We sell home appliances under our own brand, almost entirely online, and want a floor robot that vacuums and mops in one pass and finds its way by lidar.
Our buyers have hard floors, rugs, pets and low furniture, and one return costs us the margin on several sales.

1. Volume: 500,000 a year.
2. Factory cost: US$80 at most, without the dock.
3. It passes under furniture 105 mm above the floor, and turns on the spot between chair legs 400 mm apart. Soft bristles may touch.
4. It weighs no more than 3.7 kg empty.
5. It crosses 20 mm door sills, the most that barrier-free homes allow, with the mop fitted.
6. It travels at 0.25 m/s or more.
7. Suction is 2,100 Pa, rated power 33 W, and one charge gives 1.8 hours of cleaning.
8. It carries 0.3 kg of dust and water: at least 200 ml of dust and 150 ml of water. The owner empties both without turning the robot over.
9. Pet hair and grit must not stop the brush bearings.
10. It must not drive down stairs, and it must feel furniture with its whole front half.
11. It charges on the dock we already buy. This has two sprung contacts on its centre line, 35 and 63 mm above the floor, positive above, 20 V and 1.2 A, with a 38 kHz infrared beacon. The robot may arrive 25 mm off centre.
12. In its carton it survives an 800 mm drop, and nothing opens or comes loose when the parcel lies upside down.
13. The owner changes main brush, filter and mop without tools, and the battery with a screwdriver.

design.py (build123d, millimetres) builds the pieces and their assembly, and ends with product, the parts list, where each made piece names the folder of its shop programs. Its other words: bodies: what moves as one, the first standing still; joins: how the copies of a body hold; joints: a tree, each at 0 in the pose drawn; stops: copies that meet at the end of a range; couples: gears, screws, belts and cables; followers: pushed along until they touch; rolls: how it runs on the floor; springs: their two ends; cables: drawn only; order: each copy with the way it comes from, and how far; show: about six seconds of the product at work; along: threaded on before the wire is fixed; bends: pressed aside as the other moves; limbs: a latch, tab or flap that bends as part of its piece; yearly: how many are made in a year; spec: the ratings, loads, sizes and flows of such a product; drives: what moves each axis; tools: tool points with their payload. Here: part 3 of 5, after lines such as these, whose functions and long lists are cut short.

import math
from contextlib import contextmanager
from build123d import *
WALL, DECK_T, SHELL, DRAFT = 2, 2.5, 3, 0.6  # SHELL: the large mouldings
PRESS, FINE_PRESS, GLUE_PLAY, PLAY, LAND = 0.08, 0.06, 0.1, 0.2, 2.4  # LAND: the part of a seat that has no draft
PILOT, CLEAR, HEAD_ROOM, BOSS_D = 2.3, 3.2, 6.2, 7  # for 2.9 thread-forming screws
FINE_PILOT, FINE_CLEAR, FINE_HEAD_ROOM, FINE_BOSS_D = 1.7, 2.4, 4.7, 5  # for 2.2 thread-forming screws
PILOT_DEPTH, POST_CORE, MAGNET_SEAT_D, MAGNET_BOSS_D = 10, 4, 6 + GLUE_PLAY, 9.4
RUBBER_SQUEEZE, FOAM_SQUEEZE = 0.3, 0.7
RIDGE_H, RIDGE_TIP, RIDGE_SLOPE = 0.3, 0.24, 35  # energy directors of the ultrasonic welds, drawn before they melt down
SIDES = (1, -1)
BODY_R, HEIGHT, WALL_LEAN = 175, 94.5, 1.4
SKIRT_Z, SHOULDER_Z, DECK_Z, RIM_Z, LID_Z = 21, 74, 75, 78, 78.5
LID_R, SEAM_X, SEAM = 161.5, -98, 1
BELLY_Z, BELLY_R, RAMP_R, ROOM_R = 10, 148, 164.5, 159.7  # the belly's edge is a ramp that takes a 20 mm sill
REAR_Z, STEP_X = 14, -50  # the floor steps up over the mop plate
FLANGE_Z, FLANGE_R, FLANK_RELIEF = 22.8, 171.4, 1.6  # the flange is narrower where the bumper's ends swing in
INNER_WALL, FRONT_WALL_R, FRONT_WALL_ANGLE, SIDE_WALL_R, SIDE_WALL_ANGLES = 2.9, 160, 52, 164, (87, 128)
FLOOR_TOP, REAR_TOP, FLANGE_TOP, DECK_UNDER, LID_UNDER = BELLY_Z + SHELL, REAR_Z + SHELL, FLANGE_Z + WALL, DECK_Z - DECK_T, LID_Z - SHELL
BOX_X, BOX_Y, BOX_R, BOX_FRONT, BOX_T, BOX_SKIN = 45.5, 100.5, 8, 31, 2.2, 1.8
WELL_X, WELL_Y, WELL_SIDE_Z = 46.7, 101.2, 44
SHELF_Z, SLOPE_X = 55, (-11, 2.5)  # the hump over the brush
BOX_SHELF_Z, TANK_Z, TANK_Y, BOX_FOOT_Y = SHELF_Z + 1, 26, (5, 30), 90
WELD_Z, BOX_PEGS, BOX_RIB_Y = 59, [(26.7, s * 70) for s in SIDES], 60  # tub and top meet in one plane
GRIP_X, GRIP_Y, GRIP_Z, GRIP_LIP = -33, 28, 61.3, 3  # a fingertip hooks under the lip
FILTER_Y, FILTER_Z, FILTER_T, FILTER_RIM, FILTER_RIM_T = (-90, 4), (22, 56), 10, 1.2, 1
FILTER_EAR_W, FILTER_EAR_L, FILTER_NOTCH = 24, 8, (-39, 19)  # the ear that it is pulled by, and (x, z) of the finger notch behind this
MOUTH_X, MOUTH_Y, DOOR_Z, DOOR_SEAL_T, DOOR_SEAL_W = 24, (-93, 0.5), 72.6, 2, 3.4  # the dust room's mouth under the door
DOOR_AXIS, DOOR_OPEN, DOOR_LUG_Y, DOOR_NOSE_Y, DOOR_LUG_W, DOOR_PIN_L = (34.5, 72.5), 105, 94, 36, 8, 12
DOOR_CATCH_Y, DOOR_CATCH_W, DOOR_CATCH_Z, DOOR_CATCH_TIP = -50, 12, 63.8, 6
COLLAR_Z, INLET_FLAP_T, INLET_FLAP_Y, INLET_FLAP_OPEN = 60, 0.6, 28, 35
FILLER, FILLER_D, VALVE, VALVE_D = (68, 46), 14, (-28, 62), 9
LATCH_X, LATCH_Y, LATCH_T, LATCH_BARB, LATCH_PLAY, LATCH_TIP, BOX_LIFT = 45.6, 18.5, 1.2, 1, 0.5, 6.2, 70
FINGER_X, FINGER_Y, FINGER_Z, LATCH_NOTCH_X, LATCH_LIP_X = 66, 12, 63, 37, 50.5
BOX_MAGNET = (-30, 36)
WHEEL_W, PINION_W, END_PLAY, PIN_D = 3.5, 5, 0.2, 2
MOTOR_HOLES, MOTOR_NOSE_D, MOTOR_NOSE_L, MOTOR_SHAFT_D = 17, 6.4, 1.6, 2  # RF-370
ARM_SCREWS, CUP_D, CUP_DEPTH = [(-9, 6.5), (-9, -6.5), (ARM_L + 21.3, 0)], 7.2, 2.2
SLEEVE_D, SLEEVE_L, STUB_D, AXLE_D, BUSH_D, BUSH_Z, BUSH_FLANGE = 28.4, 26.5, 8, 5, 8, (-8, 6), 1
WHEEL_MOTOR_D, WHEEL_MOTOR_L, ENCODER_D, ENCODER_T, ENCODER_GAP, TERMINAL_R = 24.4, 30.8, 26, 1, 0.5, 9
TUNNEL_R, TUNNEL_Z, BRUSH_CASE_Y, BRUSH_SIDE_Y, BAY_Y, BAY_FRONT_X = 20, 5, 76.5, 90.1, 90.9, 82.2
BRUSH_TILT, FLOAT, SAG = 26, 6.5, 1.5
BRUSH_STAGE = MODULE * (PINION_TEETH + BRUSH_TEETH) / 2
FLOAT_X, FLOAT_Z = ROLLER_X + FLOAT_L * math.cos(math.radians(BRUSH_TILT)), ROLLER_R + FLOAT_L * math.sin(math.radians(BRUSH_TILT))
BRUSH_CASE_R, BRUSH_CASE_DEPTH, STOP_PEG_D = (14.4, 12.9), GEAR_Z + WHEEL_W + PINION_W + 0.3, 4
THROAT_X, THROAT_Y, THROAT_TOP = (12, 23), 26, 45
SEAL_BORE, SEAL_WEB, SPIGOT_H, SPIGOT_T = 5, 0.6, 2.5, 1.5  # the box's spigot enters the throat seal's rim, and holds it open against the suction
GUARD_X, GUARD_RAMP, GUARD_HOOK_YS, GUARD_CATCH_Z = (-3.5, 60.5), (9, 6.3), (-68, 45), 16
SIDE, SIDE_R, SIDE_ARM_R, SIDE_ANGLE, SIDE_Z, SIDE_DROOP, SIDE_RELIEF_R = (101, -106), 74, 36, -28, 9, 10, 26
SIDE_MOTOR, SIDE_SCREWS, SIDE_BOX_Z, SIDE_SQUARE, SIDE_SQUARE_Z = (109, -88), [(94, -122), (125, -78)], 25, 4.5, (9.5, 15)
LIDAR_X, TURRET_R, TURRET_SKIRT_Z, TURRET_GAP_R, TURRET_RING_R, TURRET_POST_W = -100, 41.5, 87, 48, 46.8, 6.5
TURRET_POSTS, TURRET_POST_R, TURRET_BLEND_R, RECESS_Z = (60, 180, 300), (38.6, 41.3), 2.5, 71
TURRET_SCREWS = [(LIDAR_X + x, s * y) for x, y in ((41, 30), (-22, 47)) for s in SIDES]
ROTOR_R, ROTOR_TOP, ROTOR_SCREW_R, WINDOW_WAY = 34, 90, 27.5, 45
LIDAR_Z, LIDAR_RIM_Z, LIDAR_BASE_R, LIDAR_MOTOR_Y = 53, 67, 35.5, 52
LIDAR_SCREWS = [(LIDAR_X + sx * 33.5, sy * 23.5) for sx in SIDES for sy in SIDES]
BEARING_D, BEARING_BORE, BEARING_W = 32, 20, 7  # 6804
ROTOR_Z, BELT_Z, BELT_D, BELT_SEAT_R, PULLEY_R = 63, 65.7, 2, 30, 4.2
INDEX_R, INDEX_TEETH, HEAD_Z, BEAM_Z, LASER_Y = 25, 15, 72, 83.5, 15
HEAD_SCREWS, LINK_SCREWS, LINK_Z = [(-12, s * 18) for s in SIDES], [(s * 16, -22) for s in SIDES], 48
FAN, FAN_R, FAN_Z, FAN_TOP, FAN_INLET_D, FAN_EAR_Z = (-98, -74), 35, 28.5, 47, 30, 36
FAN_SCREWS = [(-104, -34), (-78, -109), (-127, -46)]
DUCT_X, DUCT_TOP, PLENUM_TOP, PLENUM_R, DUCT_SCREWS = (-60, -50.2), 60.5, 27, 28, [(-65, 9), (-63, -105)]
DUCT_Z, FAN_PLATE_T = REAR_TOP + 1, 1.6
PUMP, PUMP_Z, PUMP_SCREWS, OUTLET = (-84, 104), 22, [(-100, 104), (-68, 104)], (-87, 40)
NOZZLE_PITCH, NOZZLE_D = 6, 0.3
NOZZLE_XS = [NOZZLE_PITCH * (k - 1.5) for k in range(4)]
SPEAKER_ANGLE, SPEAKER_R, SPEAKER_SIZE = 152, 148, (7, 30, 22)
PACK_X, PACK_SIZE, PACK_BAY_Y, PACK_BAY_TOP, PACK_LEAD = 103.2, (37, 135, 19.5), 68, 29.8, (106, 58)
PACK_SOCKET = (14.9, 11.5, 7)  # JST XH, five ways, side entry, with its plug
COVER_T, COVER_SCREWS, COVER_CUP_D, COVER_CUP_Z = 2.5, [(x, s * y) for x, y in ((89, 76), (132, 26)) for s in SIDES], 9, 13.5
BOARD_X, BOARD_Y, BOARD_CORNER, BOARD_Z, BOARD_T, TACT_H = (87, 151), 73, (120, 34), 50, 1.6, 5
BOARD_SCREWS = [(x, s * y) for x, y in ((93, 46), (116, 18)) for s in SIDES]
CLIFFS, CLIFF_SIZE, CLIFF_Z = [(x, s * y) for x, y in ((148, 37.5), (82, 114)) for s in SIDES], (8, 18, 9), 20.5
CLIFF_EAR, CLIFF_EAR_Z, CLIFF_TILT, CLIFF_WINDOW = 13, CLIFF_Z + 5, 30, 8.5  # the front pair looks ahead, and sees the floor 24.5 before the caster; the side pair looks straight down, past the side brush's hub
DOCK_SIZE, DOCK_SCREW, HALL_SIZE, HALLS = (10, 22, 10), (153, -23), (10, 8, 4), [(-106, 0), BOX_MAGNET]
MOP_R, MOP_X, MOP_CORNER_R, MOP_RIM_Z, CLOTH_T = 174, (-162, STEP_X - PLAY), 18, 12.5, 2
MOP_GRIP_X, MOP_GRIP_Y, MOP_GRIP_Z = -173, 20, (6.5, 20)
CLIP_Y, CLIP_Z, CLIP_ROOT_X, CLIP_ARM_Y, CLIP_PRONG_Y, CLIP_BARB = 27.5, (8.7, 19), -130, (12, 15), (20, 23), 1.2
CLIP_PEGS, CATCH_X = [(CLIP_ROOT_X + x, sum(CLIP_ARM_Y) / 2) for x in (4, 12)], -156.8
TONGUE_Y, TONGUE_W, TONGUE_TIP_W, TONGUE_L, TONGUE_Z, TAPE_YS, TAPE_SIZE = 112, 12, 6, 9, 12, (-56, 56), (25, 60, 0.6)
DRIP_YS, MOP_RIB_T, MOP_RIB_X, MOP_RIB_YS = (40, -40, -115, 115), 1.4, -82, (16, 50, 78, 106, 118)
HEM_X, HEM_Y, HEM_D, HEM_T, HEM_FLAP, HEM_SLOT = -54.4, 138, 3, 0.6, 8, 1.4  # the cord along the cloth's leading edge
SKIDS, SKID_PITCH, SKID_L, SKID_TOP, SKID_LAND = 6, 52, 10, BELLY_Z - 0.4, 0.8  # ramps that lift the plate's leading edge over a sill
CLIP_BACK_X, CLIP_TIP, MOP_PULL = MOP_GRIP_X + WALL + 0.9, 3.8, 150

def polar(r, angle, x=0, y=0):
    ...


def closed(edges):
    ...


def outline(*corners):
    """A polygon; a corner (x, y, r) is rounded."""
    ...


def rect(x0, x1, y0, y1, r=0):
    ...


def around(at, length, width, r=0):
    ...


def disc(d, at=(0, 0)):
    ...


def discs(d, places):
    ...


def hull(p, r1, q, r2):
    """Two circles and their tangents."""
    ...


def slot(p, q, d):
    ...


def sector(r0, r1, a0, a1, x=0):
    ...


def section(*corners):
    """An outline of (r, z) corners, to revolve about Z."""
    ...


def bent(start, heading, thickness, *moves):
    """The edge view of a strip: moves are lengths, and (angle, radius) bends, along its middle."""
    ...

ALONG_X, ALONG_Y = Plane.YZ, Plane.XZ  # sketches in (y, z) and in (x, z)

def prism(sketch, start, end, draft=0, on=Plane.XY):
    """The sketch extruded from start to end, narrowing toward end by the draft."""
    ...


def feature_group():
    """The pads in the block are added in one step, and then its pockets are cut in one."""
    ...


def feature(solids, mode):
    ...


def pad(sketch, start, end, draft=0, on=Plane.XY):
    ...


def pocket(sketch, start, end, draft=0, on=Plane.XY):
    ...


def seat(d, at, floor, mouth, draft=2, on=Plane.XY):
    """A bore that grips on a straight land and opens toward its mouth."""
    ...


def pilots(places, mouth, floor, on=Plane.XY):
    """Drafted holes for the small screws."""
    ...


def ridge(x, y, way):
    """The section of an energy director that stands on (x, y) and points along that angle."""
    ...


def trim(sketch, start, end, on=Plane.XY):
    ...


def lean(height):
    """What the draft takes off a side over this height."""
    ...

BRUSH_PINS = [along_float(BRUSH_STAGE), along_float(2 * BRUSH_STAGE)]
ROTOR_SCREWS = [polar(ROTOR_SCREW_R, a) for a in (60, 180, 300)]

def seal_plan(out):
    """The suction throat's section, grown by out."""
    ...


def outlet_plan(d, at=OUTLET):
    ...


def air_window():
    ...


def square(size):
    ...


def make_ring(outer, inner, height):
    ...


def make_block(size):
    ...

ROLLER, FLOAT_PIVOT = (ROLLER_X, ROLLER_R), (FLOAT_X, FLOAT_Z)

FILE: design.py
def make_bottom_cover():
    """It closes the battery bay, and its fingers hold the brush module's pivots up."""
    z, stop_x, stop_z = BELLY_Z - COVER_T, BRUSH_PINS[1][0], FLOAT_Z - 2 * BRUSH_STAGE * math.sin(math.radians(BRUSH_TILT + SAG))
    half = [(GUARD_X[1] + 2.5, BAY_Y - 0.5), (stop_x - 5, BAY_Y - 0.5), (stop_x - 5, BAY_Y + 5, 2), (96, BAY_Y + 5, 4), (124, 74, 4), (124, 35), (139, 35, 4), (139, 18, 2), (124, 18)]
    with BuildPart() as part:
        pad(outline(*half, *((x, -y, *r) for x, y, *r in half[::-1])), z, BELLY_Z)
        pocket(disc(2 * SIDE_RELIEF_R, SIDE), z, BELLY_Z)
        # its front edges are ramps
        with feature_group():
            for x, y0, y1 in ((124, 35, BODY_R), (139, 18, 35), (124, 0, 18)):
                for s in SIDES:
                    pocket(outline((x - 3.5, z), (x, z), (x, BELLY_Z - 0.6)), s * y0, s * y1, on=ALONG_Y)
        with feature_group():
            pad(discs(COVER_CUP_D, COVER_SCREWS), BELLY_Z, COVER_CUP_Z, DRAFT)
            pad([rect(FLOAT_X - 3.9, FLOAT_X + 3.9, s * (BAY_Y - 0.5), s * (BAY_Y + WALL)) for s in SIDES], BELLY_Z, FLOAT_Z - 1.5, DRAFT)
            pad(rect(stop_x - 3.6, stop_x + 2.7, BAY_Y - 0.5, BAY_Y + WALL), BELLY_Z, stop_z - STOP_PEG_D / 2, DRAFT)
            pocket(disc(STUB_D + PLAY, FLOAT_PIVOT), -BODY_R, BODY_R, on=ALONG_Y)
            pocket(discs(HEAD_ROOM, COVER_SCREWS), z, COVER_CUP_Z - WALL, DRAFT)
            pocket(discs(CLEAR, COVER_SCREWS), z, COVER_CUP_Z)
    return part.part


# Side brush

SIDE_ARM_AT = [Rot(0, 0, 120 * k) * Pos(0, 0, SIDE_Z) * Rot(0, SIDE_DROOP, 0) for k in range(3)]
TUFT_ROOT, TUFT_T = SIDE_ARM_R - 7, 1.5


def make_tuft(free=False):
    """As it lies bent on the floor; free, it runs straight on and ends 4.6 below the floor."""
    droop, start = math.radians(SIDE_DROOP), SIDE_ARM_R + 1
    bend_r = (SIDE_Z - start * math.sin(droop) - TUFT_T / 2 - 0.01) / (1 - math.cos(droop))
    moves = [SIDE_R - TUFT_ROOT] if free else [start - TUFT_ROOT, (SIDE_DROOP, bend_r), SIDE_R - start - bend_r * droop]
    with BuildPart() as part:
        pad(bent((TUFT_ROOT, 0), 0, TUFT_T, *moves), -6, 6, on=ALONG_Y)
        trim(outline((0, -1.4), (SIDE_ARM_R + 0.5, -1.4), (SIDE_R + 1, -5.6), (SIDE_R + 1, 5.6), (SIDE_ARM_R + 0.5, 1.4), (0, 1.4)), -SIDE_Z, SIDE_Z)
    return part.part


def make_side_brush():
    half, top = prism(outline((10, -3.2), (SIDE_ARM_R, -2.4), (SIDE_ARM_R, 2.4), (10, 3.2)), 0, 1.7, SIDE_DROOP + 2)[0], BELLY_Z - 1
    with BuildPart() as part:
        revolve(section((HEAD_ROOM / 2, 4.4), (9.5, 4.4), (12, 5.1), (12, top), (5.2, top), (5, SIDE_SQUARE_Z[1]), (CLEAR / 2, SIDE_SQUARE_Z[1]), (CLEAR / 2, 7), (HEAD_ROOM / 2 - 0.1, 7)), Axis.Z)
        with feature_group():
            feature([at * h for at in SIDE_ARM_AT for h in (half, half.mirror(Plane.XY))], Mode.ADD)
            pocket(square(SIDE_SQUARE + 0.1), *SIDE_SQUARE_Z)
            feature([at * make_block((2 * (SIDE_ARM_R - TUFT_ROOT), 2.8, TUFT_T)).moved(Pos(SIDE_ARM_R, 0, -TUFT_T / 2)) for at in SIDE_ARM_AT], Mode.SUBTRACT)
    return part.part


def make_side_gearmotor():
    motor = (SIDE_MOTOR[0] - SIDE[0], SIDE_MOTOR[1] - SIDE[1])
    ears = [(x - SIDE[0], y - SIDE[1]) for x, y in SIDE_SCREWS]
    with BuildPart() as part:
        with feature_group():
            pad(hull((0, 0), 13, motor, 13.5), SIDE_BOX_Z, SIDE_BOX_Z + 12)
            pad([slot(motor, ear, 8) for ear in ears], SIDE_BOX_Z, SIDE_BOX_Z + WALL)
            pad(disc(WHEEL_MOTOR_D, motor), SIDE_BOX_Z + 12, SIDE_BOX_Z + 37)
            pad(disc(11.8), SIDE_BOX_Z, SIDE_SQUARE_Z[1] + 1)
            pocket(discs(CLEAR, ears), SIDE_BOX_Z, SIDE_BOX_Z + WALL)
            pocket(disc(7.06), 0, SIDE_BOX_Z + 9)
    return part.part


def make_side_output():
    with BuildPart() as part:
        pad(disc(7), SIDE_SQUARE_Z[1], SIDE_BOX_Z + 8.9)
        pad(square(SIDE_SQUARE), *SIDE_SQUARE_Z)
        pocket(disc(PILOT), SIDE_SQUARE_Z[0], SIDE_SQUARE_Z[0] + 9)
    return part.part


# Lidar and turret, about the lidar's axis

LIDAR_MOTOR, LIDAR_FLOOR = (0, LIDAR_MOTOR_Y), LIDAR_Z + WALL
LIDAR_MOTOR_L, LIDAR_MOTOR_HOLES, ROTOR_T, ROTOR_POST_TOP, GATE_SIZE = 12.5, 16, 1.6, 85.5, (8, 5)
off_lidar = lambda places: [(x - LIDAR_X, y) for x, y in places]


def make_lidar_base():
    with BuildPart() as part:
        with feature_group():
            pad(hull((0, 0), LIDAR_BASE_R, LIDAR_MOTOR, 14), LIDAR_Z, LIDAR_RIM_Z, DRAFT)
            pad([slot((0.8 * x, 0.8 * y), (x, y), 8) for x, y in off_lidar(LIDAR_SCREWS)], LIDAR_Z, LIDAR_FLOOR)
            pocket(hull((0, 0), LIDAR_BASE_R - 1.7, LIDAR_MOTOR, 12.3), LIDAR_RIM_Z, LIDAR_FLOOR, DRAFT)
        with feature_group():
            pad(disc(BEARING_D + 4.2), LIDAR_FLOOR, LIDAR_FLOOR + BEARING_W, DRAFT)
            pad(discs(FINE_BOSS_D, LINK_SCREWS), LIDAR_Z, LINK_Z + 1, DRAFT)
            seat(BEARING_D + GLUE_PLAY, (0, 0), LIDAR_FLOOR, LIDAR_FLOOR + BEARING_W)
            pocket([disc(BEARING_D - 3), disc(MOTOR_NOSE_D + 0.1, LIDAR_MOTOR), around((INDEX_R, 0), GATE_SIZE[0] + 1, GATE_SIZE[1] + 1), *discs(CLEAR, off_lidar(LIDAR_SCREWS))], LIDAR_Z, LIDAR_FLOOR)
            pocket(discs(2.3, [(s * LIDAR_MOTOR_HOLES / 2, LIDAR_MOTOR_Y) for s in SIDES]), LIDAR_Z, LIDAR_FLOOR)
            pilots(LINK_SCREWS, LINK_Z, LIDAR_FLOOR)
    return part.part


def make_lidar_link():
    """Base board with the fixed power coil and the gate that counts the rotor's teeth."""
    with BuildPart() as part:
        with feature_group():
            pad(rect(-24, 30, -27, 27, 8), LINK_Z, LINK_Z + 1)
            pad(disc(13), LINK_Z, ROTOR_Z - 2)
            pad(around((INDEX_R, 0), *GATE_SIZE), LINK_Z, ROTOR_Z - 1)
            pad(around((0, 21), 12, 5), LINK_Z, LINK_Z - 4)
            pocket(around((INDEX_R, 0), 3.2, GATE_SIZE[1]), ROTOR_Z - 5, ROTOR_Z)
            pocket([disc(5), *discs(FINE_CLEAR, LINK_SCREWS)], LINK_Z, ROTOR_Z)
    return part.part


def make_lidar_rotor():
    hub, floor = (BEARING_BORE - GLUE_PLAY) / 2, ROTOR_Z + ROTOR_T
    pitch, shoulder = 360 / INDEX_TEETH, LIDAR_FLOOR + BEARING_W
    with BuildPart() as part:
        revolve(section((hub - 2, LIDAR_FLOOR), (hub - 0.4, LIDAR_FLOOR), (hub - 0.15, LIDAR_FLOOR + 0.6), (hub, shoulder - LAND), (hub, shoulder), (hub + 1.6, shoulder), (hub + 1.7, ROTOR_Z), (ROTOR_R - 1.5, ROTOR_Z), (ROTOR_R - 1.5, floor), (BELT_SEAT_R, floor),
                        (BELT_SEAT_R, BELT_Z + 1.5), (BELT_SEAT_R - 0.1, floor + 5), (BELT_SEAT_R - 1.5, floor + 5), (BELT_SEAT_R - 1.7, floor), (hub - 2.2, floor)), Axis.Z)
        with feature_group():
            pad([sector(INDEX_R - 0.7, INDEX_R + 0.7, k * pitch, k * pitch + (pitch / 2 if k else 6)) for k in range(INDEX_TEETH)], ROTOR_Z, ROTOR_Z - 3)  # the narrow tooth marks zero
            pad(discs(FINE_BOSS_D - 0.2, ROTOR_SCREWS), floor, ROTOR_POST_TOP, DRAFT)
            pad(discs(FINE_BOSS_D, HEAD_SCREWS), floor, HEAD_Z, DRAFT)
            pilots(ROTOR_SCREWS, ROTOR_POST_TOP, ROTOR_POST_TOP - 6)
            pilots(HEAD_SCREWS, HEAD_Z, floor)
    return part.part


def make_range_head():
    """Carrier with the angled receiver lens, its line sensor, board and the turning power coil; it looks along +X."""
    lens = Pos(8, -9, BEAM_Z - 1.5) * Rot(0, 0, 8) * Rot(0, 90, 0)
    with BuildPart() as part:
        with feature_group():
            pad(outline((-18, -22, 3), (2, -22, 3), (22, -14, 3), (22, 14, 3), (2, 22, 3), (-18, 22, 3)), HEAD_Z, HEAD_Z + 1.6)
            pad([rect(-8, 10, -17, -1, 2), rect(-4, 16, LASER_Y - 5, LASER_Y + 4.5, 1), rect(-8, 2, -2, LASER_Y)], HEAD_Z, ROTOR_TOP - 2.3)
            pad(disc(13), HEAD_Z, ROTOR_Z - 1.2)
            feature([lens * Solid.make_cylinder(5.6, 19)], Mode.ADD)
            feature([lens * Pos(0, 0, 17.5) * Solid.make_cylinder(4.4, 2)], Mode.SUBTRACT)
            pocket(disc(6, (LASER_Y, BEAM_Z)), 6, 17, on=ALONG_X)
            pocket(discs(FINE_CLEAR, HEAD_SCREWS), HEAD_Z, HEAD_Z + 1.6)
    return part.part

def make_rotor_cover():
    foot = BELT_Z + 1.7
    with BuildPart() as part:
        revolve(section((ROTOR_R, foot), (ROTOR_R - 0.3, ROTOR_TOP - 1), (ROTOR_R - 1.3, ROTOR_TOP), (6.5, ROTOR_TOP), (6.3, ROTOR_TOP - 0.3), (0, ROTOR_TOP - 0.3), (0, ROTOR_TOP - 1.7), (ROTOR_R - 1.9, ROTOR_TOP - 1.7), (ROTOR_R - 1.6, foot)), Axis.Z)
        with feature_group():
            pad(discs(CUP_D, ROTOR_SCREWS), ROTOR_TOP - 1, ROTOR_POST_TOP, DRAFT)
            pocket(discs(FINE_HEAD_ROOM, ROTOR_SCREWS), ROTOR_TOP, ROTOR_POST_TOP + 2, DRAFT)
            pocket(discs(FINE_CLEAR, ROTOR_SCREWS), ROTOR_POST_TOP, ROTOR_TOP)
            pocket(rect(12, ROTOR_R + 2, -17, 4, 1), ROTOR_TOP, BEAM_Z - 7.5, 1)
            pocket(disc(5, (LASER_Y, BEAM_Z)), 26, ROTOR_R + 1, on=ALONG_X)
    return part.part


def make_lidar_pulley():
    half = BELT_D / 2 + 0.05
    with BuildPart() as part:
        revolve(section((MOTOR_SHAFT_D / 2 - FINE_PRESS / 2, -2), (PULLEY_R + 1.8, -2), (PULLEY_R + 1.8, -half - 0.1), (PULLEY_R, -half), (PULLEY_R, half), (PULLEY_R + 1.8, half + 0.1), (PULLEY_R + 1.8, 2), (MOTOR_SHAFT_D / 2 - FINE_PRESS / 2, 2)), Axis.Z)
    return part.part


def make_belt():
    path = hull((0, 0), BELT_SEAT_R + BELT_D / 2, LIDAR_MOTOR, PULLEY_R + BELT_D / 2).outer_wire()
    with BuildPart() as part:
        sweep(Plane(path @ 0, z_dir=path % 0) * disc(BELT_D), path)
    return part.part


def turret_post(out=0):
    """The three posts' section where they leave the cap; their feet are narrower by the draft."""
    return [Rot(0, 0, a) * rect(TURRET_POST_R[0] - out, TURRET_POST_R[1] + out, -TURRET_POST_W / 2 - out, TURRET_POST_W / 2 + out) for a in TURRET_POSTS]


POST_FOOT = -lean(TURRET_SKIRT_Z - RECESS_Z - LAND)


def make_turret_ring():
    """It frames the rotor, flush with the lid, and takes the cap's posts."""
    top, lip = RIM_Z, ROTOR_R + 1.5
    ears = off_lidar(TURRET_SCREWS)
    with BuildPart() as part:
        revolve(section((TURRET_RING_R, RECESS_Z), (TURRET_RING_R - 0.1, top, 0.6), (TURRET_R + 1.5, top), (lip, top - 2.5), (lip, top - 4.2), (TURRET_R + 1.8, top - 1.7), (TURRET_RING_R - 1.8, top - 1.7), (TURRET_RING_R - 1.7, RECESS_Z)), Axis.Z)
        with feature_group():
            pad([slot(polar(TURRET_RING_R + 2.5, math.degrees(math.atan2(y, x))), (x, y), 8) for x, y in ears], RECESS_Z, RECESS_Z + 1.6)
            pad(turret_post(1.5), top - 1.5, RECESS_Z, DRAFT)
            pocket(turret_post(POST_FOOT - PRESS / 2), RECESS_Z, RECESS_Z + LAND)
            pocket(turret_post(0), top, RECESS_Z + LAND, 1)
            pocket(discs(FINE_CLEAR, ears), RECESS_Z, RECESS_Z + 1.6)
    return part.part


def make_turret_cap():
    with BuildPart() as part:
        revolve(section((TURRET_R, TURRET_SKIRT_Z), (TURRET_R - 0.5, HEIGHT, 1), (0, HEIGHT), (0, HEIGHT - WALL), (TURRET_POST_R[0] - 0.1, HEIGHT - WALL), (TURRET_POST_R[0], TURRET_SKIRT_Z)), Axis.Z)
        pad(turret_post(), TURRET_SKIRT_Z, RECESS_Z + LAND, DRAFT)
        pad(turret_post(POST_FOOT), RECESS_Z + LAND, RECESS_Z)
        # the posts blend into the skirt
        half, r, z = TURRET_POST_W / 2 - 0.1, TURRET_BLEND_R, TURRET_SKIRT_Z + 0.1
        blend = rect(-half - r, half + r, z - r, z) - discs(2 * r, [(s * (half + r), z - r) for s in SIDES])
        add([Rot(0, 0, a) * prism(blend, TURRET_POST_R[0] + 0.1, TURRET_POST_R[1] - 0.3, on=ALONG_X)[0] for a in TURRET_POSTS])
    return part.part


# Box for dust and water

def box_plan(inset=0):
    return rect(-BOX_X + inset, BOX_X - inset, -BOX_Y + inset, BOX_Y - inset, BOX_R - inset)


def box_side(inset, floor):
    """The tub from the side: deep behind the hump, shallow over it."""
    slope = lambda z: SLOPE_X[0] - 0.8 - 1.05 * inset + (z - BELLY_Z) * (SLOPE_X[1] - SLOPE_X[0] + 0.6) / (SHELF_Z - BELLY_Z)
    low, high = floor + inset, BOX_SHELF_Z + inset
    return outline((-60, low), (slope(low), low), (slope(high), high), (BOX_FRONT - inset, high), (BOX_FRONT - inset, WELD_Z), (-60, WELD_Z))


def box_room(plan, inset, floor):
    with BuildPart() as part:
        pad(plan, DECK_UNDER, floor, DRAFT)
        trim(box_side(inset, floor), -BODY_R, BODY_R, ALONG_Y)
    return part.part


def grip_plan(out, front=GRIP_X + GRIP_LIP):
    return outline((-60, -GRIP_Y - 6 - out), (-BOX_X + 2, -GRIP_Y - 6 - out), (front + out, -GRIP_Y - out, 2 + out), (front + out, GRIP_Y + out, 2 + out), (-BOX_X + 2, GRIP_Y + 6 + out), (-60, GRIP_Y + 6 + out))


def box_rear(z):
    return -BOX_X + lean(DECK_UNDER - z)


def box_rooms(more=0):
    """Plans of the dust room and of the tank, so much smaller all round."""
    x, y, r, jog = BOX_X - BOX_T - more, BOX_Y - BOX_T - more, BOX_R - BOX_T - more, THROAT_X[0] - 5
    front, far, tight, wide = BOX_FRONT - BOX_T - more, BOX_T + more, 2 - more, 2 + BOX_T + more
    dust = outline((-x, -y, r), (front, -y), (front, TANK_Y[1] - more), (jog + more, TANK_Y[1] - more, tight), (jog + more, TANK_Y[0] - more, wide), (-x, TANK_Y[0] - more))
    water = outline((-x, y, r), (-x, TANK_Y[0] + far), (jog - far, TANK_Y[0] + far, tight), (jog - far, TANK_Y[1] + far, wide), (front, TANK_Y[1] + far), (front, y))
    return dust, water


def mouth_plan(out):
    return rect(-MOUTH_X - out, MOUTH_X + out, MOUTH_Y[0] - out, MOUTH_Y[1] + out, 3 + out)


FILTER_MID, FILTER_SIZE = (sum(FILTER_Y) / 2, sum(FILTER_Z) / 2), (FILTER_Y[1] - FILTER_Y[0], FILTER_Z[1] - FILTER_Z[0])


def filter_plan(out, at=(0, 0)):
    return around(at, FILTER_SIZE[0] + 2 * out, FILTER_SIZE[1] + 2 * out, max(2 + out, 0))


def on_box_rear(y, z):
    return Pos(box_rear(z), y, z) * Rot(0, -DRAFT, 0) * ALONG_X.location


def filter_ear(out=0):
    return rect(-FILTER_EAR_W / 2 - out, FILTER_EAR_W / 2 + out, -FILTER_SIZE[1] / 2 - FILTER_EAR_L - out, 0, 2 + out)


def filter_notch(out):
    """In the tub's lower rear edge, behind the filter's ear."""
    half = FILTER_EAR_W / 2 + 3 + out
    return prism(rect(-60, FILTER_NOTCH[0] + out, FILTER_MID[0] - half, FILTER_MID[0] + half, 1 + out), FLOOR_TOP, FILTER_NOTCH[1] + out, DRAFT)[0]


def filter_rebate():
    return [on_box_rear(*FILTER_MID) * rebate for rebate in prism([filter_plan(FILTER_RIM + 0.15), filter_ear(0.3)], -1, FILTER_RIM_T)]


def make_box_tub():
    dust, water = box_rooms()
    with BuildPart() as part:
        add(box_room(box_plan(), 0, FLOOR_TOP))
        pocket(rect(-60, 10, TANK_Y[0] + BOX_T, BODY_R), FLOOR_TOP, TANK_Z, DRAFT)
        add([box_room(dust, BOX_T, FLOOR_TOP) - filter_notch(WALL), box_room(water, BOX_T, TANK_Z), filter_notch(0)], mode=Mode.SUBTRACT)
        with feature_group():
            pad([seal_plan(1.4), rect(THROAT_X[1], BOX_FRONT - BOX_T - 0.3, -INLET_FLAP_Y, INLET_FLAP_Y)], BOX_SHELF_Z, COLLAR_Z)
            pad(seal_plan(SEAL_BORE - 0.1), BOX_SHELF_Z, BOX_SHELF_Z - SPIGOT_H, 8)
            pad(discs(2.4, BOX_PEGS), BOX_SHELF_Z + 1, WELD_Z + 4, DRAFT)
            pad(disc(MAGNET_BOSS_D, BOX_MAGNET), TANK_Z, TANK_Z - 3)
            pad(rect(-BOX_X + 4, SLOPE_X[0] - 3, BOX_FOOT_Y - 1, BOX_FOOT_Y + 1), TANK_Z, FLOOR_TOP, DRAFT)  # the tank stands on this foot
            pocket(seal_plan(0), BOX_SHELF_Z, COLLAR_Z, DRAFT)
            pocket(seal_plan(SEAL_BORE - 0.1 - SPIGOT_T), BOX_SHELF_Z - SPIGOT_H, BOX_SHELF_Z, DRAFT)
            pocket(disc(MAGNET_SEAT_D, BOX_MAGNET), TANK_Z, TANK_Z - 3)
            pocket(disc(VALVE_D, VALVE), TANK_Z, TANK_Z + BOX_T)
            pocket([filter_plan(0, FILTER_MID), disc(FILLER_D, FILLER)], -BOX_X - 1, -BOX_X + BOX_T + 0.8, on=ALONG_X)
            feature(filter_rebate(), Mode.SUBTRACT)
    return part.part


TOP_FOOT, TOP_INSET, DOOR_SEAL_Z, KNUCKLE_R = WELD_Z + RIDGE_H, lean(DECK_UNDER - WELD_Z), DOOR_Z - 0.7 * DOOR_SEAL_T, DECK_Z - DOOR_AXIS[1]
DOOR_CATCH_X, DOOR_LUG_YS = -BOX_X + 1.5, [s * y for y in (DOOR_LUG_Y, DOOR_NOSE_Y) for s in SIDES]
DOOR_PIN_SEAT, DOOR_PIN_EYE = PIN_D - 0.015, PIN_D + PLAY


def catch_plan(out):
    """The recess in which the door's catch hangs, with room for a nail on either side."""
    return rect(-60, DOOR_CATCH_X + 3.2 + out, DOOR_CATCH_Y - DOOR_CATCH_W / 2 - 5 - out, DOOR_CATCH_Y + DOOR_CATCH_W / 2 + 5 + out, 1 + out)


def top_rooms():
    """What is hollowed out of the top from below: dust room, tank and the rail in front."""
    recesses = prism([grip_plan(WALL), catch_plan(WALL)], DOOR_Z, TOP_FOOT, DRAFT)
    rooms = [prism(plan, TOP_FOOT, z - BOX_SKIN, DRAFT)[0].cut(*recesses) for plan, z in zip(box_rooms(TOP_INSET), (DOOR_SEAL_Z, DOOR_Z))]
    for x, z in ((BOX_FRONT, DOOR_Z - WALL), (BOX_FRONT + WALL, DECK_Z - BOX_SKIN)):
        rooms.append(prism(box_plan(TOP_INSET + WALL), TOP_FOOT, z, DRAFT)[0] & prism(rect(x, 60, -BODY_R, BODY_R), TOP_FOOT, z, DRAFT)[0])
    return rooms


def weld_ridge():
    """One unbroken ridge on the middle of the walls and of the partition."""
    middle, tip, flank = TOP_INSET + BOX_T / 2, RIDGE_TIP / 2, RIDGE_H * math.tan(math.radians(RIDGE_SLOPE))
    edge = middle - tip - flank
    x, y, r = BOX_X - edge, BOX_Y - edge, BOX_R - edge
    outer = prism(outline((-x, -y, r), (BOX_FRONT - edge, -y), (BOX_FRONT - edge, y), (-x, y, r)), TOP_FOOT, WELD_Z, RIDGE_SLOPE)[0]
    dust, water = box_rooms(tip - BOX_T / 2)
    inner = box_plan(middle + tip) & rect(-60, BOX_FRONT - middle - tip, -BODY_R, BODY_R)
    return outer.cut(*prism([dust & inner, water & inner], WELD_Z, TOP_FOOT, RIDGE_SLOPE))


def door_notches():
    """The lugs of the open door stop against their front edges."""
    front = DOOR_AXIS[0] + KNUCKLE_R * math.tan(math.radians(DOOR_OPEN / 2))
    return [rect(BOX_FRONT - 0.1, front, y - DOOR_LUG_W / 2 - PLAY, y + DOOR_LUG_W / 2 + PLAY) for y in DOOR_LUG_YS]


def make_box_top():
    """It closes the tank, and frames the dust room's mouth. The rail in front carries the door's hinge and the latch."""
    rib, keeper, cheek = WELL_X - 0.35, DOOR_CATCH_X + 0.3, DOOR_LUG_Y - DOOR_LUG_W / 2 - PLAY
    with BuildPart() as part:
        pad(box_plan(TOP_INSET), TOP_FOOT, DECK_Z, DRAFT)
        pocket(rect(-60, BOX_FRONT + 0.1, -BODY_R, BODY_R), DOOR_Z, DECK_Z)
        add(top_rooms(), mode=Mode.SUBTRACT)
        pocket([grip_plan(0), catch_plan(0)], DOOR_Z, GRIP_Z, DRAFT)
        with feature_group():
            feature([weld_ridge()], Mode.ADD)
            pad(rect(GRIP_X, GRIP_X + GRIP_LIP + 0.5, 2.5 - GRIP_Y, GRIP_Y - 2.5), DOOR_Z - WALL, DOOR_Z)
            pad(outline((keeper, DOOR_CATCH_Z), (keeper + 3.5, DOOR_CATCH_Z), (keeper + 3.5, DOOR_CATCH_Z + 3), (keeper + 1.2, DOOR_CATCH_Z + 3), (keeper, DOOR_CATCH_Z + 1)), DOOR_CATCH_Y - DOOR_CATCH_W / 2, DOOR_CATCH_Y + DOOR_CATCH_W / 2, on=ALONG_Y)
            pad(discs(5.2, BOX_PEGS), DOOR_Z - 1, WELD_Z + 1, DRAFT)
            # a fence traps the inlet flap's bead
            fence = [rect(MOUTH_X, MOUTH_X + 1.6, -INLET_FLAP_Y - 2, TANK_Y[1] + 0.5), *(rect(MOUTH_X, BOX_FRONT - 1, s * (INLET_FLAP_Y + PLAY), s * (INLET_FLAP_Y + 2)) for s in SIDES)]
            pad(fence, DOOR_SEAL_Z - 1, COLLAR_Z + INLET_FLAP_T + PLAY, DRAFT)
            pad([rect(BOX_FRONT - 1, DOOR_AXIS[0] + 4, s * cheek, s * (cheek - WALL)) for s in SIDES], DECK_Z - 1, DOOR_AXIS[1] - 3.5, DRAFT)
            # two ribs hold the box back against the filter's gasket
            for s in SIDES:
                pad(outline((BOX_X - 1, TOP_FOOT), (BOX_X - TOP_INSET, TOP_FOOT), (rib, TOP_FOOT + 4), (rib - 0.1, DECK_Z - 3), (BOX_X - 1, DECK_Z - 3)), s * BOX_RIB_Y - 1, s * BOX_RIB_Y + 1, on=ALONG_Y)
            pocket(rect(-60, BOX_FRONT + 0.1, -BODY_R, BODY_R), DOOR_Z, DECK_Z)
            pocket(mouth_plan(0), DOOR_SEAL_Z - BOX_SKIN, DOOR_Z)
            pocket(mouth_plan(DOOR_SEAL_W + 0.4), DOOR_SEAL_Z, DOOR_Z)
            pocket(discs(2.55, BOX_PEGS), WELD_Z + 1, DOOR_SEAL_Z - BOX_SKIN - 2, DRAFT)
            pocket(door_notches(), DOOR_Z - WALL, DECK_Z)
            pocket(rect(BOX_X - 4, 60, -LATCH_Y - 0.7, LATCH_Y + 0.7), TOP_FOOT, DECK_Z - BOX_SKIN, DRAFT)
            pocket(rect(LATCH_NOTCH_X, 60, -FINGER_Y, FINGER_Y, 2), DECK_Z - BOX_SKIN, DECK_Z)
            for s in SIDES:
                pocket(disc(DOOR_PIN_SEAT, DOOR_AXIS), s * (cheek - WALL), s * BOX_Y, on=ALONG_Y)
            pocket(disc(1, (-36, 80)), DOOR_Z - BOX_SKIN, DOOR_Z)  # the tank's vent
    return part.part


def make_box_door():
    """It covers the box behind the rail. The outer lugs turn on pins, the noses of the inner ones bear under the rail, and a nail frees the catch at the rear."""
    (x, z), face, catch, tip = DOOR_AXIS, DOOR_CATCH_X, DOOR_CATCH_Z - 0.1, GRIP_Z + 0.4
    lug = disc(2 * KNUCKLE_R, DOOR_AXIS) + rect(BOX_FRONT - 2 * SEAM, x, DOOR_Z, DECK_Z)
    hook = outline((face - 1.3, DOOR_Z), (face, DOOR_Z), (face, catch), (face + 0.9, catch), (face + 0.9, catch - 0.5), (face, tip), (face - 1.2, tip))
    with BuildPart() as part:
        pad(box_plan(0.2) & rect(-60, BOX_FRONT - SEAM, -BODY_R, BODY_R), DOOR_Z, DECK_Z)
        with feature_group():
            for y in DOOR_LUG_YS:
                pad(lug if abs(y) == DOOR_LUG_Y else lug + rect(x, x + 6, z - 1.3, DECK_Z - BOX_SKIN - 0.05), y - DOOR_LUG_W / 2, y + DOOR_LUG_W / 2, on=ALONG_Y)
            feature([prism(hook, -BOX_Y, 0, on=ALONG_Y)[0] & prism(around((face, DOOR_CATCH_Y), 10, DOOR_CATCH_W), DOOR_Z, tip, DRAFT)[0]], Mode.ADD)
            for s in SIDES:
                pocket(disc(DOOR_PIN_EYE, DOOR_AXIS), s * (DOOR_LUG_Y - DOOR_LUG_W / 2), s * BOX_Y, on=ALONG_Y)
            pocket(grip_plan(0, GRIP_X), DOOR_Z, DECK_Z)
            pocket(rect(-24, 10, -60, 55, 4), DECK_Z, DECK_Z - 0.3)
    return part.part


def make_door_seal():
    with BuildPart() as part:
        extrude(mouth_plan(DOOR_SEAL_W) - mouth_plan(0), DOOR_SEAL_T)
    return part.part


def make_inlet_flap():
    """The air lifts it; when the fan stops it springs back on to the throat's collar."""
    root = BOX_FRONT - BOX_T - 0.5
    with BuildPart() as part:
        extrude(rect(THROAT_X[0] - 1.8, root, -INLET_FLAP_Y, INLET_FLAP_Y, 1), INLET_FLAP_T)
        pad(rect(MOUTH_X + 1.8, root, -INLET_FLAP_Y, INLET_FLAP_Y, 1), 0, 2.2)
    return part.part


def make_box_latch():
    """A U spring, welded to the top. Its barb catches under the deck; a finger pushes it back, and lifts the box by its lip."""
    x0, x1, foot, catch, barb = BOX_FRONT + RIDGE_H + 0.05, LATCH_X, BOX_SHELF_Z + 0.5, DECK_UNDER - LATCH_PLAY, WELL_X + LATCH_BARB
    back, top, bend = x1 - LATCH_T, TOP_FOOT + 8, foot + LATCH_T + 0.3
    spring = outline((x0, foot, 1), (x1, foot, 2.2), (x1, catch - 4.5), (barb, catch - 0.6), (barb, catch), (back, catch), (back, bend, 1), (x0 + 1.8, bend, 0.6), (x0 + 1.8, top), (x0, top))
    lip = outline((back, catch - 1), (x1 + 0.8, catch - 1), (x1 + 0.8, DECK_Z - BOX_SKIN), (LATCH_LIP_X, DECK_Z - BOX_SKIN, 0.5), (LATCH_LIP_X, DECK_Z, 0.5), (back, DECK_Z, 0.5))
    with BuildPart() as part:
        with feature_group():
            pad(spring, 0, LATCH_Y, 0.5, ALONG_Y)
            pad(lip, 0, FINGER_Y - 0.7, 0.5, ALONG_Y)
            pad([ridge(x0, TOP_FOOT + z, 180) for z in (1.5, 4, 6.5)], 0, LATCH_Y - 8, on=ALONG_Y)
        mirror(about=Plane.XZ)
    return part.part


FAN_GASKET_T, DUCT_GASKET_T, FOOT_GASKET_T, FILTER_GASKET_T = FAN_Z - PLENUM_TOP + FOAM_SQUEEZE, 2.5, 1.5, 1.8


def make_filter():
    """Frame and pleats; the clean side is at z = 0. Its rim lies in the tub's rebate, two ramped barbs catch behind the wall, and a finger pulls it out by its ear."""
    length, width = FILTER_SIZE
    pleats = [(1.4 - length / 2 + k * (length - 2.8) / 36, 1 if k % 2 else FILTER_T - 1.5) for k in range(37)]
    with BuildPart() as part:
        with feature_group():
            pad(filter_plan(-0.15), 0, FILTER_T)
            pad([filter_plan(FILTER_RIM), filter_ear()], 0, FILTER_RIM_T)
            for s in SIDES:
                pad(outline((s * (width / 2 - 0.5), BOX_T - 0.4), (s * (width / 2 + 0.45), BOX_T + 0.55), (s * (width / 2 - 0.5), BOX_T + 3.5)), -5, 5, on=ALONG_X)
            pocket(filter_plan(-1.4), 0, FILTER_T)
        pad(outline(*pleats, *((x, z + 1) for x, z in pleats[::-1])), 1 - width / 2, width / 2 - 1, on=ALONG_Y)
    return part.part


def make_filter_gasket():
    with BuildPart() as part:
        extrude(filter_plan(2.4) - filter_plan(-1.4), FILTER_GASKET_T)
    return part.part


def make_filler_plug():
    """A bead behind the wall holds it; a nail lifts its tab."""
    r = FILLER_D / 2 + RUBBER_SQUEEZE
    with BuildPart() as part:
        revolve(section((r - 2, -0.9), (r + 3, -0.9), (r + 3, 0), (r, 0), (r, BOX_T), (r + 0.3, BOX_T + 0.5), (r - 1, 5), (0, 5), (0, 3.6), (r - 2.2, 3.6)), Axis.Z)
        pad(rect(r, r + 9, -3, 3, 2), -0.9, -0.2)
    return part.part


def make_tank_valve():
    r, bore = VALVE_D / 2 + RUBBER_SQUEEZE, 2 - RUBBER_SQUEEZE
    with BuildPart() as part:
        revolve(section((2.2, -1), (r + 1.5, -1), (r + 1.5, 0), (r, 0), (r, BOX_T), (r + 0.4, BOX_T + 0.2), (r - 0.5, BOX_T + 1), (bore, BOX_T + 1), (bore, 0)), Axis.Z)
    return part.part


def make_water_coupling():
    """Its spigot opens the tank's valve; its barb points to the rear."""
    barb = REAR_TOP + 4 - FLOOR_TOP
    with BuildPart() as part:
        with feature_group():
            pad(disc(10), 0, barb + 3)
            pad(disc(4), 0, TANK_Z + BOX_T + 1 - FLOOR_TOP)
            pad(disc(3.4, (0, barb)), 0, -11, on=ALONG_X)
            pocket(disc(2.2), barb - 1, 30)
            pocket(disc(2, (0, barb)), 0, -11, on=ALONG_X)
    return part.part


OUTLET_BARB_Z = 25


def make_water_outlet():
    """One gallery feeds four fine nozzles, which share the flow evenly whatever the floor's tilt."""
    z = OUTLET_BARB_Z - REAR_Z
    with BuildPart() as part:
        with feature_group():
            pad(outlet_plan(5, (0, 0)), 0, SHELL + 3)
            pad(outlet_plan(8, (0, 0)), SHELL + 3, z + 2.5)
            pad(disc(3.4, (NOZZLE_XS[1], z)), 0, 9, on=ALONG_Y)
            pocket(discs(NOZZLE_D, [(x, 0) for x in NOZZLE_XS]), 0, z)
            pocket(disc(2.4, (0, z)), NOZZLE_XS[0] - 1, NOZZLE_XS[-1] + 1, on=ALONG_X)
            pocket(disc(2, (NOZZLE_XS[1], z)), 0, 9, on=ALONG_Y)
    return part.part


PUMP_PORTS = [(PUMP[0] + s * 6, PUMP[1] - 26, PUMP_Z + 11) for s in SIDES]


def make_pump():
    ears = [(0, x - PUMP[0]) for x, _ in PUMP_SCREWS]
    with BuildPart() as part:
        with feature_group():
            pad(rect(-6, 20, -11, 11, 2), 0, 22)
            pad(disc(15.5, (0, 11)), -6, -27, on=ALONG_X)
            pad(slot(*ears, 8), 4, 4 + WALL)
            pad(discs(3.4, [(s * 6, 11) for s in SIDES]), 20, 26, on=ALONG_X)
            pocket(discs(CLEAR, ears), 0, 10)
    return part.part


# Fan and duct

def duct_plans(inset, front):
    """Plans of the shaft behind the filter, and of the flat passage under the fan."""
    back, y, r = DUCT_X[0], (FILTER_Y[0] - 3 + inset, FILTER_Y[1] + 3 - inset), PLENUM_R - inset
    flat = outline((FAN[0] - r, FAN[1] - r, r - 1), (back - 12, FAN[1] - r), (back + 4, y[0] + 1), (back + 4, FAN[1] + 40 - inset), (back - 12, FAN[1] + r), (FAN[0] - r, FAN[1] + r, r - 1))
    return rect(back + inset, front - inset, *y), flat


DUCT_FRONT = DUCT_X[1] + lean(DUCT_TOP - DUCT_Z)
DUCT_EARS = [(DUCT_SCREWS[0], (DUCT_X[0] + 1, FILTER_Y[1])), (DUCT_SCREWS[1], (DUCT_X[0] - 6, FILTER_Y[0] - 6))]


def duct_body(inset):
    shaft, flat = duct_plans(inset, DUCT_FRONT)
    with BuildPart() as part:
        with feature_group():
            pad(shaft, DUCT_Z, DUCT_TOP - inset, DRAFT)
            pad(flat, DUCT_Z, PLENUM_TOP - inset, DRAFT)
    return part.part


def make_duct():
    """It stands on foam on the floor, has a window toward the filter, and leads up into the fan."""
    with BuildPart() as part:
        add(duct_body(0))
        pad([slot(*ear, 8) for ear in DUCT_EARS], PLENUM_TOP - WALL, PLENUM_TOP)
        add(duct_body(WALL), mode=Mode.SUBTRACT)
        with feature_group():
            pocket(air_window(), DUCT_X[1] - WALL - 0.2, DUCT_FRONT, on=ALONG_X)
            pocket([disc(FAN_INLET_D + 2, FAN), *discs(CLEAR, DUCT_SCREWS)], PLENUM_TOP - WALL, PLENUM_TOP)
    return part.part


def make_duct_gasket():
    with BuildPart() as part:
        extrude(filter_plan(1) - filter_plan(-2.5), DUCT_GASKET_T)
    return part.part


def make_foot_gasket():
    outer, inner = (shaft + flat for shaft, flat in (duct_plans(inset, DUCT_FRONT) for inset in (-0.3, 2.9)))
    with BuildPart() as part:
        extrude(outer - inner, FOOT_GASKET_T)
    return part.part


def make_fan_gasket():
    return make_ring(2 * PLENUM_R - 2, FAN_INLET_D + 2, FAN_GASKET_T)


def make_fan_housing():
    """The volute, with its motor plate on top and its mouth toward the grille."""
    ears = [(x - FAN[0], y - FAN[1]) for x, y in FAN_SCREWS]
    mouth = lambda inset: outline((0, -FAN_R + inset), (0, 0), (-22, 18 - inset), (-70, 18 - inset), (-70, -24 + inset), (-22, -28 + inset))
    with BuildPart() as part:
        with feature_group():
            pad([disc(2 * FAN_R), mouth(0) & disc(2 * (FLANGE_R - 2), (-FAN[0], -FAN[1]))], FAN_Z, FAN_TOP)
            pad([slot((0.8 * x, 0.8 * y), (x, y), 8) for x, y in ears], FAN_EAR_Z, FAN_EAR_Z + WALL)
            pad(around((0, 0), 32, 30, 4), FAN_TOP, FAN_TOP + FAN_PLATE_T)
            pocket([disc(2 * FAN_R - 4), mouth(2)], FAN_Z + 1.5, FAN_TOP - 1.5)
            pocket([disc(FAN_INLET_D)], FAN_Z, FAN_Z + 2)
            pocket([disc(3.06)], FAN_Z, FAN_TOP + 1)
            pocket(discs(CLEAR, ears), FAN_EAR_Z, FAN_EAR_Z + WALL)
    return part.part


def make_impeller():
    back = FAN_TOP - 3.5
    with BuildPart() as part:
        with feature_group():
            pad(disc(56), back, back + 1.2)
            pad(disc(18), back - 7, back)
            pad(disc(3), back, FAN_TOP + 0.9)
            pad([Rot(0, 0, 40 * k) * outline((14, 0), (15, 0), (23.5, 14.5), (22.5, 15)) for k in range(9)], FAN_Z + 2.5, back)
    return part.part


# Supply and boards

def make_battery():
    """Its socket stands up through the bay's roof and faces left; the lead's slack lets it be drawn down and unplugged."""
    with BuildPart() as part:
        pad(around((0, PACK_SIZE[2] / 2), PACK_SIZE[0], PACK_SIZE[2], 7), -PACK_SIZE[1] / 2, PACK_SIZE[1] / 2, on=ALONG_Y)
        pad(around((PACK_LEAD[0] - PACK_X, PACK_LEAD[1]), *PACK_SOCKET[:2]), PACK_SIZE[2] - 1, PACK_SIZE[2] + PACK_SOCKET[2])
    return part.part


BOARD_OUTLINE = [(BOARD_X[0], -BOARD_Y), (BOARD_CORNER[0], -BOARD_Y), (BOARD_X[1], -BOARD_CORNER[1]), (BOARD_X[1], BOARD_CORNER[1]), (BOARD_CORNER[0], BOARD_Y), (BOARD_X[0], BOARD_Y)]


def make_main_board():
    with BuildPart() as part:
        extrude(outline(*BOARD_OUTLINE), BOARD_T)
        pocket(discs(CLEAR, BOARD_SCREWS), 0, BOARD_T)
    return part.part


def make_cliff_sensor(tilt=CLIFF_TILT):
    with BuildPart() as part:
        add(make_block(CLIFF_SIZE))
        pad(slot((0, -CLIFF_EAR), (0, 0), 5), CLIFF_EAR_Z - CLIFF_Z, CLIFF_EAR_Z - CLIFF_Z + WALL)
        pocket(disc(FINE_CLEAR, (0, -CLIFF_EAR)), 0, CLIFF_SIZE[2])
        add([Pos(0, s * 4) * Rot(0, -tilt, 0) * prism(disc(4), -2, 2.5)[0] for s in SIDES], mode=Mode.SUBTRACT)
    return part.part


def make_dock_receiver():
    (x, _, z), ear = DOCK_SIZE, (DOCK_SCREW[0] - FRONT_WALL_R - 1, DOCK_SCREW[1])
    with BuildPart() as part:
        add(make_block(DOCK_SIZE))
        pad(slot((-6, -8), ear, 7), 0, WALL)
        pocket(disc(CLEAR, ear), 0, WALL)
        pocket(discs(5, [(s * 5.5, z / 2) for s in SIDES]), x / 2, x / 2 - 1.5, on=ALONG_X)
    return part.part


def make_speaker():
    x = SPEAKER_SIZE[0]
    with BuildPart() as part:
        add(make_block(SPEAKER_SIZE))
        pocket(slot((-5, 13.5), (5, 13.5), 14), x / 2, x / 2 - 1, on=ALONG_X)
    return part.part


# Mop

def mop_plan(inset=0):
    back, front, r = MOP_X[0] + inset, MOP_X[1] - inset, MOP_R - inset
    corner = (MOP_X[1] - MOP_CORNER_R, math.sqrt((MOP_R - MOP_CORNER_R) ** 2 - (MOP_X[1] - MOP_CORNER_R) ** 2))
    meet, end = math.degrees(math.atan2(corner[1], corner[0])), math.degrees(math.acos(back / r))
    edges = [Edge.make_line((front, -corner[1]), (front, corner[1])), Edge.make_line(polar(r, end), polar(r, -end))]
    for s in SIDES:
        edges.append(Edge.make_three_point_arc(*(polar(MOP_CORNER_R - inset, s * a, corner[0], s * corner[1]) for a in (0, meet / 2, meet))))
        edges.append(Edge.make_three_point_arc(*(polar(r, s * a) for a in (meet, (meet + end) / 2, end))))
    return closed(Wire.combine(edges)[0].order_edges())


MOP_FLOOR, MOP_LEDGE_R, MOP_LEDGE_Y = CLOTH_T + SHELL, 152, 80
TAPES = [(-110, y) for y in TAPE_YS]
DRIPS = [(OUTLET[0] + x, y) for x, y in zip(NOZZLE_XS, DRIP_YS)]
HEM_TOP = MOP_FLOOR + HEM_D + 0.5


def between_shoulders(out):
    """The plate has a shoulder on either side, hollow from below; this is the tray between them."""
    r, y = MOP_LEDGE_R + out, MOP_LEDGE_Y + out
    cone, middle = prism([disc(2 * r), rect(-MOP_R, 0, -y, y)], MOP_GRIP_Z[1], 0, 1)
    return cone + middle


def grip_rooms():
    """The grip is hollow; the ribs between its rooms stop the buttons."""
    stop = CLIP_ARM_Y[0] - 3
    return [rect(MOP_GRIP_X + WALL, MOP_X[0] + 4, *span) for span in ((-CLIP_Y - 0.5, -stop), (1.5 - stop, stop - 1.5), (stop, CLIP_Y + 0.5))]


def gutters(out):
    """Each nozzle drips into a gutter of its own, which has one hole."""
    half = (NOZZLE_PITCH - MOP_RIB_T) / 2 + out
    return [rect(x - half, x + half, min(y, OUTLET[1]) - 5 - out, max(y, OUTLET[1]) + 5 + out) for x, y in DRIPS]


def hem_windows():
    """The hem's cord passes under the ribs, and comes in through the left shoulder."""
    half = HEM_D / 2 + 0.5
    return [around((HEM_X, s * y), 2 * half, 3) for y in MOP_RIB_YS for s in SIDES] + [rect(HEM_X - half, HEM_X + half, HEM_Y - 2, MOP_R)]


def tongue(side):
    """Tapered in plan and at its tip, so that it finds its window blind."""
    y, tip, z0, z1 = side * TONGUE_Y, STEP_X + TONGUE_L, TONGUE_Z + 0.05, REAR_Z - 0.1
    half = [(MOP_X[1] - 1.8, TONGUE_W / 2), (STEP_X + 1, TONGUE_W / 2), (tip, TONGUE_TIP_W / 2)]
    plan = outline(*((x, y - w) for x, w in half), *((x, y + w) for x, w in half[::-1]))
    return prism(plan, z0, z1)[0] & prism(outline((-60, z0), (tip - 1.6, z0), (tip, z0 + 0.8), (tip, z1), (-60, z1)), -MOP_R, MOP_R, on=ALONG_Y)[0]


def skid_plans(start):
    return [rect(start, MOP_X[1] + SKID_L, y - MOP_RIB_T / 2, y + MOP_RIB_T / 2) for y in (SKID_PITCH * (k - (SKIDS - 1) / 2) for k in range(SKIDS))]


def skids():
    """They reach forward under the belly, and slope down from there to the cloth."""
    root, tip = MOP_X[1] - 1, MOP_X[1] + SKID_L
    side = prism(outline((root, CLOTH_T), (tip, SKID_TOP - SKID_LAND), (tip, SKID_TOP), (root, SKID_TOP)), -MOP_R, MOP_R, on=ALONG_Y)[0]
    return [fin & side for fin in prism(skid_plans(root), SKID_TOP, CLOTH_T, DRAFT)]

def make_mop_plate():
    (low, high), grip, half = MOP_GRIP_Z, MOP_GRIP_Y, MOP_RIB_T / 2
    with BuildPart() as part:
        pad(mop_plan(), high, CLOTH_T, 1)
        add(prism(mop_plan(1.8), high, MOP_FLOOR, 1)[0] & between_shoulders(0), mode=Mode.SUBTRACT)
        add(prism(mop_plan(SHELL), CLOTH_T, MOP_RIM_Z - SHELL, 1)[0] - between_shoulders(SHELL), mode=Mode.SUBTRACT)
        # the rim rises toward the grip
        trim(outline((-MOP_R, 0), (MOP_R, 0), (MOP_R, MOP_RIM_Z), (78, MOP_RIM_Z), (45, high), (-45, high), (-78, MOP_RIM_Z), (-MOP_R, MOP_RIM_Z)), -MOP_R, 0, ALONG_X)
        pocket(rect(-140, 0, -MOP_R, MOP_R), MOP_RIM_Z, high)
        with feature_group():
            pad(rect(MOP_GRIP_X, MOP_X[0] + 1.5, -grip, grip, 1), high, low, 1)
            feature([tongue(s) for s in SIDES] + skids(), Mode.ADD)
            pad(gutters(MOP_RIB_T), MOP_FLOOR, MOP_RIM_Z, DRAFT)
            pad([rect(x, MOP_RIB_X, s * y - half, s * y + half) for x, y in zip((-140, -125), MOP_RIB_YS[1:]) for s in SIDES], MOP_FLOOR, REAR_Z - 0.1, DRAFT)
            pad([rect(MOP_RIB_X - 1, MOP_X[1] - 1, s * y - half, s * y + half) for y in MOP_RIB_YS for s in SIDES], MOP_FLOOR, MOP_RIM_Z, DRAFT)
            pegs, bosses = ([(x, s * y) for s in SIDES] for x, y in CLIP_PEGS)
            pad(discs(FINE_BOSS_D, pegs + bosses), MOP_FLOOR, CLIP_Z[0], DRAFT)
            pad(discs(3, pegs), CLIP_Z[0], CLIP_Z[0] + WALL)
            pilots(bosses, CLIP_Z[0], CLIP_Z[0] - 5.2)
            pad(disc(MAGNET_BOSS_D, HALLS[0]), MOP_FLOOR, MOP_RIM_Z, DRAFT)
            pocket(disc(MAGNET_SEAT_D, HALLS[0]), MOP_RIM_Z, MOP_RIM_Z - 3)
            pocket(disc(4.5, HALLS[0]), MOP_RIM_Z - 3, MOP_FLOOR, DRAFT)
            pocket(grip_rooms(), high, low + WALL, 1)
            pocket(rect(MOP_X[0], MOP_X[0] + 4, -grip, grip), high, high - WALL)
            pocket([around(at, TAPE_SIZE[0] + 0.4, TAPE_SIZE[1] + 0.4) for at in TAPES], CLOTH_T, CLOTH_T + TAPE_SIZE[2])
            pocket(gutters(0), REAR_Z, MOP_FLOOR, DRAFT)
            pocket(discs(3, DRIPS), CLOTH_T, MOP_FLOOR)
            # the slot for the cloth's hem
            pocket(rect(HEM_X - HEM_SLOT / 2, HEM_X + HEM_SLOT / 2, -HEM_Y - 0.5, HEM_Y), CLOTH_T, MOP_FLOOR)
            pocket(rect(HEM_X - HEM_FLAP - 0.5, HEM_X, -HEM_Y - 0.5, MOP_R), CLOTH_T, CLOTH_T + HEM_T + 0.1)
            pocket(hem_windows(), CLOTH_T, HEM_TOP, DRAFT)
    return part.part


def make_hem_cord():
    """Keder: its flap is sewn to the cloth, and its cord lies over the plate's slot."""
    z = MOP_FLOOR + HEM_D / 2 - 0.1
    with BuildPart() as part:
        profile = rect(HEM_X - HEM_FLAP, HEM_X, CLOTH_T, CLOTH_T + HEM_T) + rect(HEM_X - HEM_T / 2, HEM_X + HEM_T / 2, CLOTH_T, z) + disc(HEM_D, (HEM_X, z))
        pad(profile, -HEM_Y, HEM_Y, on=ALONG_Y)
    return part.part


def make_mop_clip_left():
    """A ribbed button on a spring arm; squeezed inward, its barb leaves the chassis."""
    (low, high), (y0, y1), back, tip = CLIP_Z, CLIP_PRONG_Y, CLIP_BACK_X, CATCH_X + 7
    barb = outline((MOP_X[0], y0), (tip, y0), (tip, y0 + 1.2), (CATCH_X + 1, y1 + PLAY + CLIP_BARB), (CATCH_X + 0.35, y1 + PLAY + CLIP_BARB), (CATCH_X + 0.35, y1), (MOP_X[0], y1))
    with BuildPart() as part:
        with feature_group():
            pad(rect(back, MOP_X[0] + 2, CLIP_ARM_Y[0], CLIP_Y, 1), low, high, DRAFT)
            pad(rect(MOP_X[0], CLIP_ROOT_X + 1, *CLIP_ARM_Y), low, REAR_Z - 0.6, DRAFT)
            pad(slot((CLIP_ROOT_X + 2, CLIP_PEGS[0][1]), CLIP_PEGS[1], 7), low, low + WALL)
            pad(barb, REAR_TOP + 0.05, high)
            pocket(outline((tip - 1.6, REAR_TOP), (tip, REAR_TOP), (tip, REAR_TOP + 0.9)), y0, y1, on=ALONG_Y)
            pocket(discs(1.8, [(back + 2.6 * k, CLIP_Y + 0.4) for k in (1, 2, 3)]), high, low, DRAFT)
            pocket(rect(back + 1.8, MOP_X[0] + 0.2, CLIP_ARM_Y[0] + 1.8, CLIP_Y - 1.8, 0.5), low, high - 1.8, DRAFT)
            pocket([disc(3.1, CLIP_PEGS[0]), disc(FINE_CLEAR, CLIP_PEGS[1])], low, high)
    return part.part


def make_mop_clip_right():
    with BuildPart() as part:
        add(make_mop_clip_left())
        mirror(about=Plane.XZ, mode=Mode.REPLACE)
    return part.part


def make_cloth():
    with BuildPart() as part:
        extrude(mop_plan(-0.5), CLOTH_T)
    return part.part


# The main board's sockets
SOCKETS = {
    "left wheel": (95, 67), "left drop": (106, 67), "left side cliff": (115, 67),
    "brush": (91.5, 58.5), "battery": (103.5, 58.5), "charge": (116, 58.5), "left bump": (123.5, 58.5),
    "lidar": (104, 50), "pump": (114.5, 50), "left front cliff": (125, 50),
    "speaker": (103, 41.5), "mop sensor": (112, 41.5), "box sensor": (121.5, 41.5), "dock": (132, 41.5),
    "right wheel": (95, -67), "right drop": (106, -67), "right side cliff": (115, -67),
    "fan": (95, -58.5), "side brush": (108, -58.5), "right bump": (122, -58.5), "right front cliff": (125, -50),
}
# The feed's and the return's pin from the middle of a socket: JST XH, PH, ZH and GH
SOCKET_PINS = {
    "battery": (-2.5, 2.5), "wheel": (-5, 5), "fan": (-3, -1), "brush": (-1, 1), "lidar": (-3, -1.5), "cliff": (-2.25, 2.25), "dock": (-2.25, 2.25), "sensor": (-1.5, 1.5),
    "charge": (-2, 2), "pump": (-0.625, 0.625), **dict.fromkeys(("speaker", "drop", "bump"), (-0.75, 0.75)),
}
ENCODER_PLUG, ENCODER_LEAD = (-8.8, 0), (-13.5, 0)  # a side-entry JST SH, 3 high; its wires leave along the board

# Places

UP, DOWN, AHEAD, BACK, LEFT, RIGHT = [0, 0, 1], [0, 0, -1], [1, 0, 0], [-1, 0, 0], [0, 1, 0], [0, -1, 0]
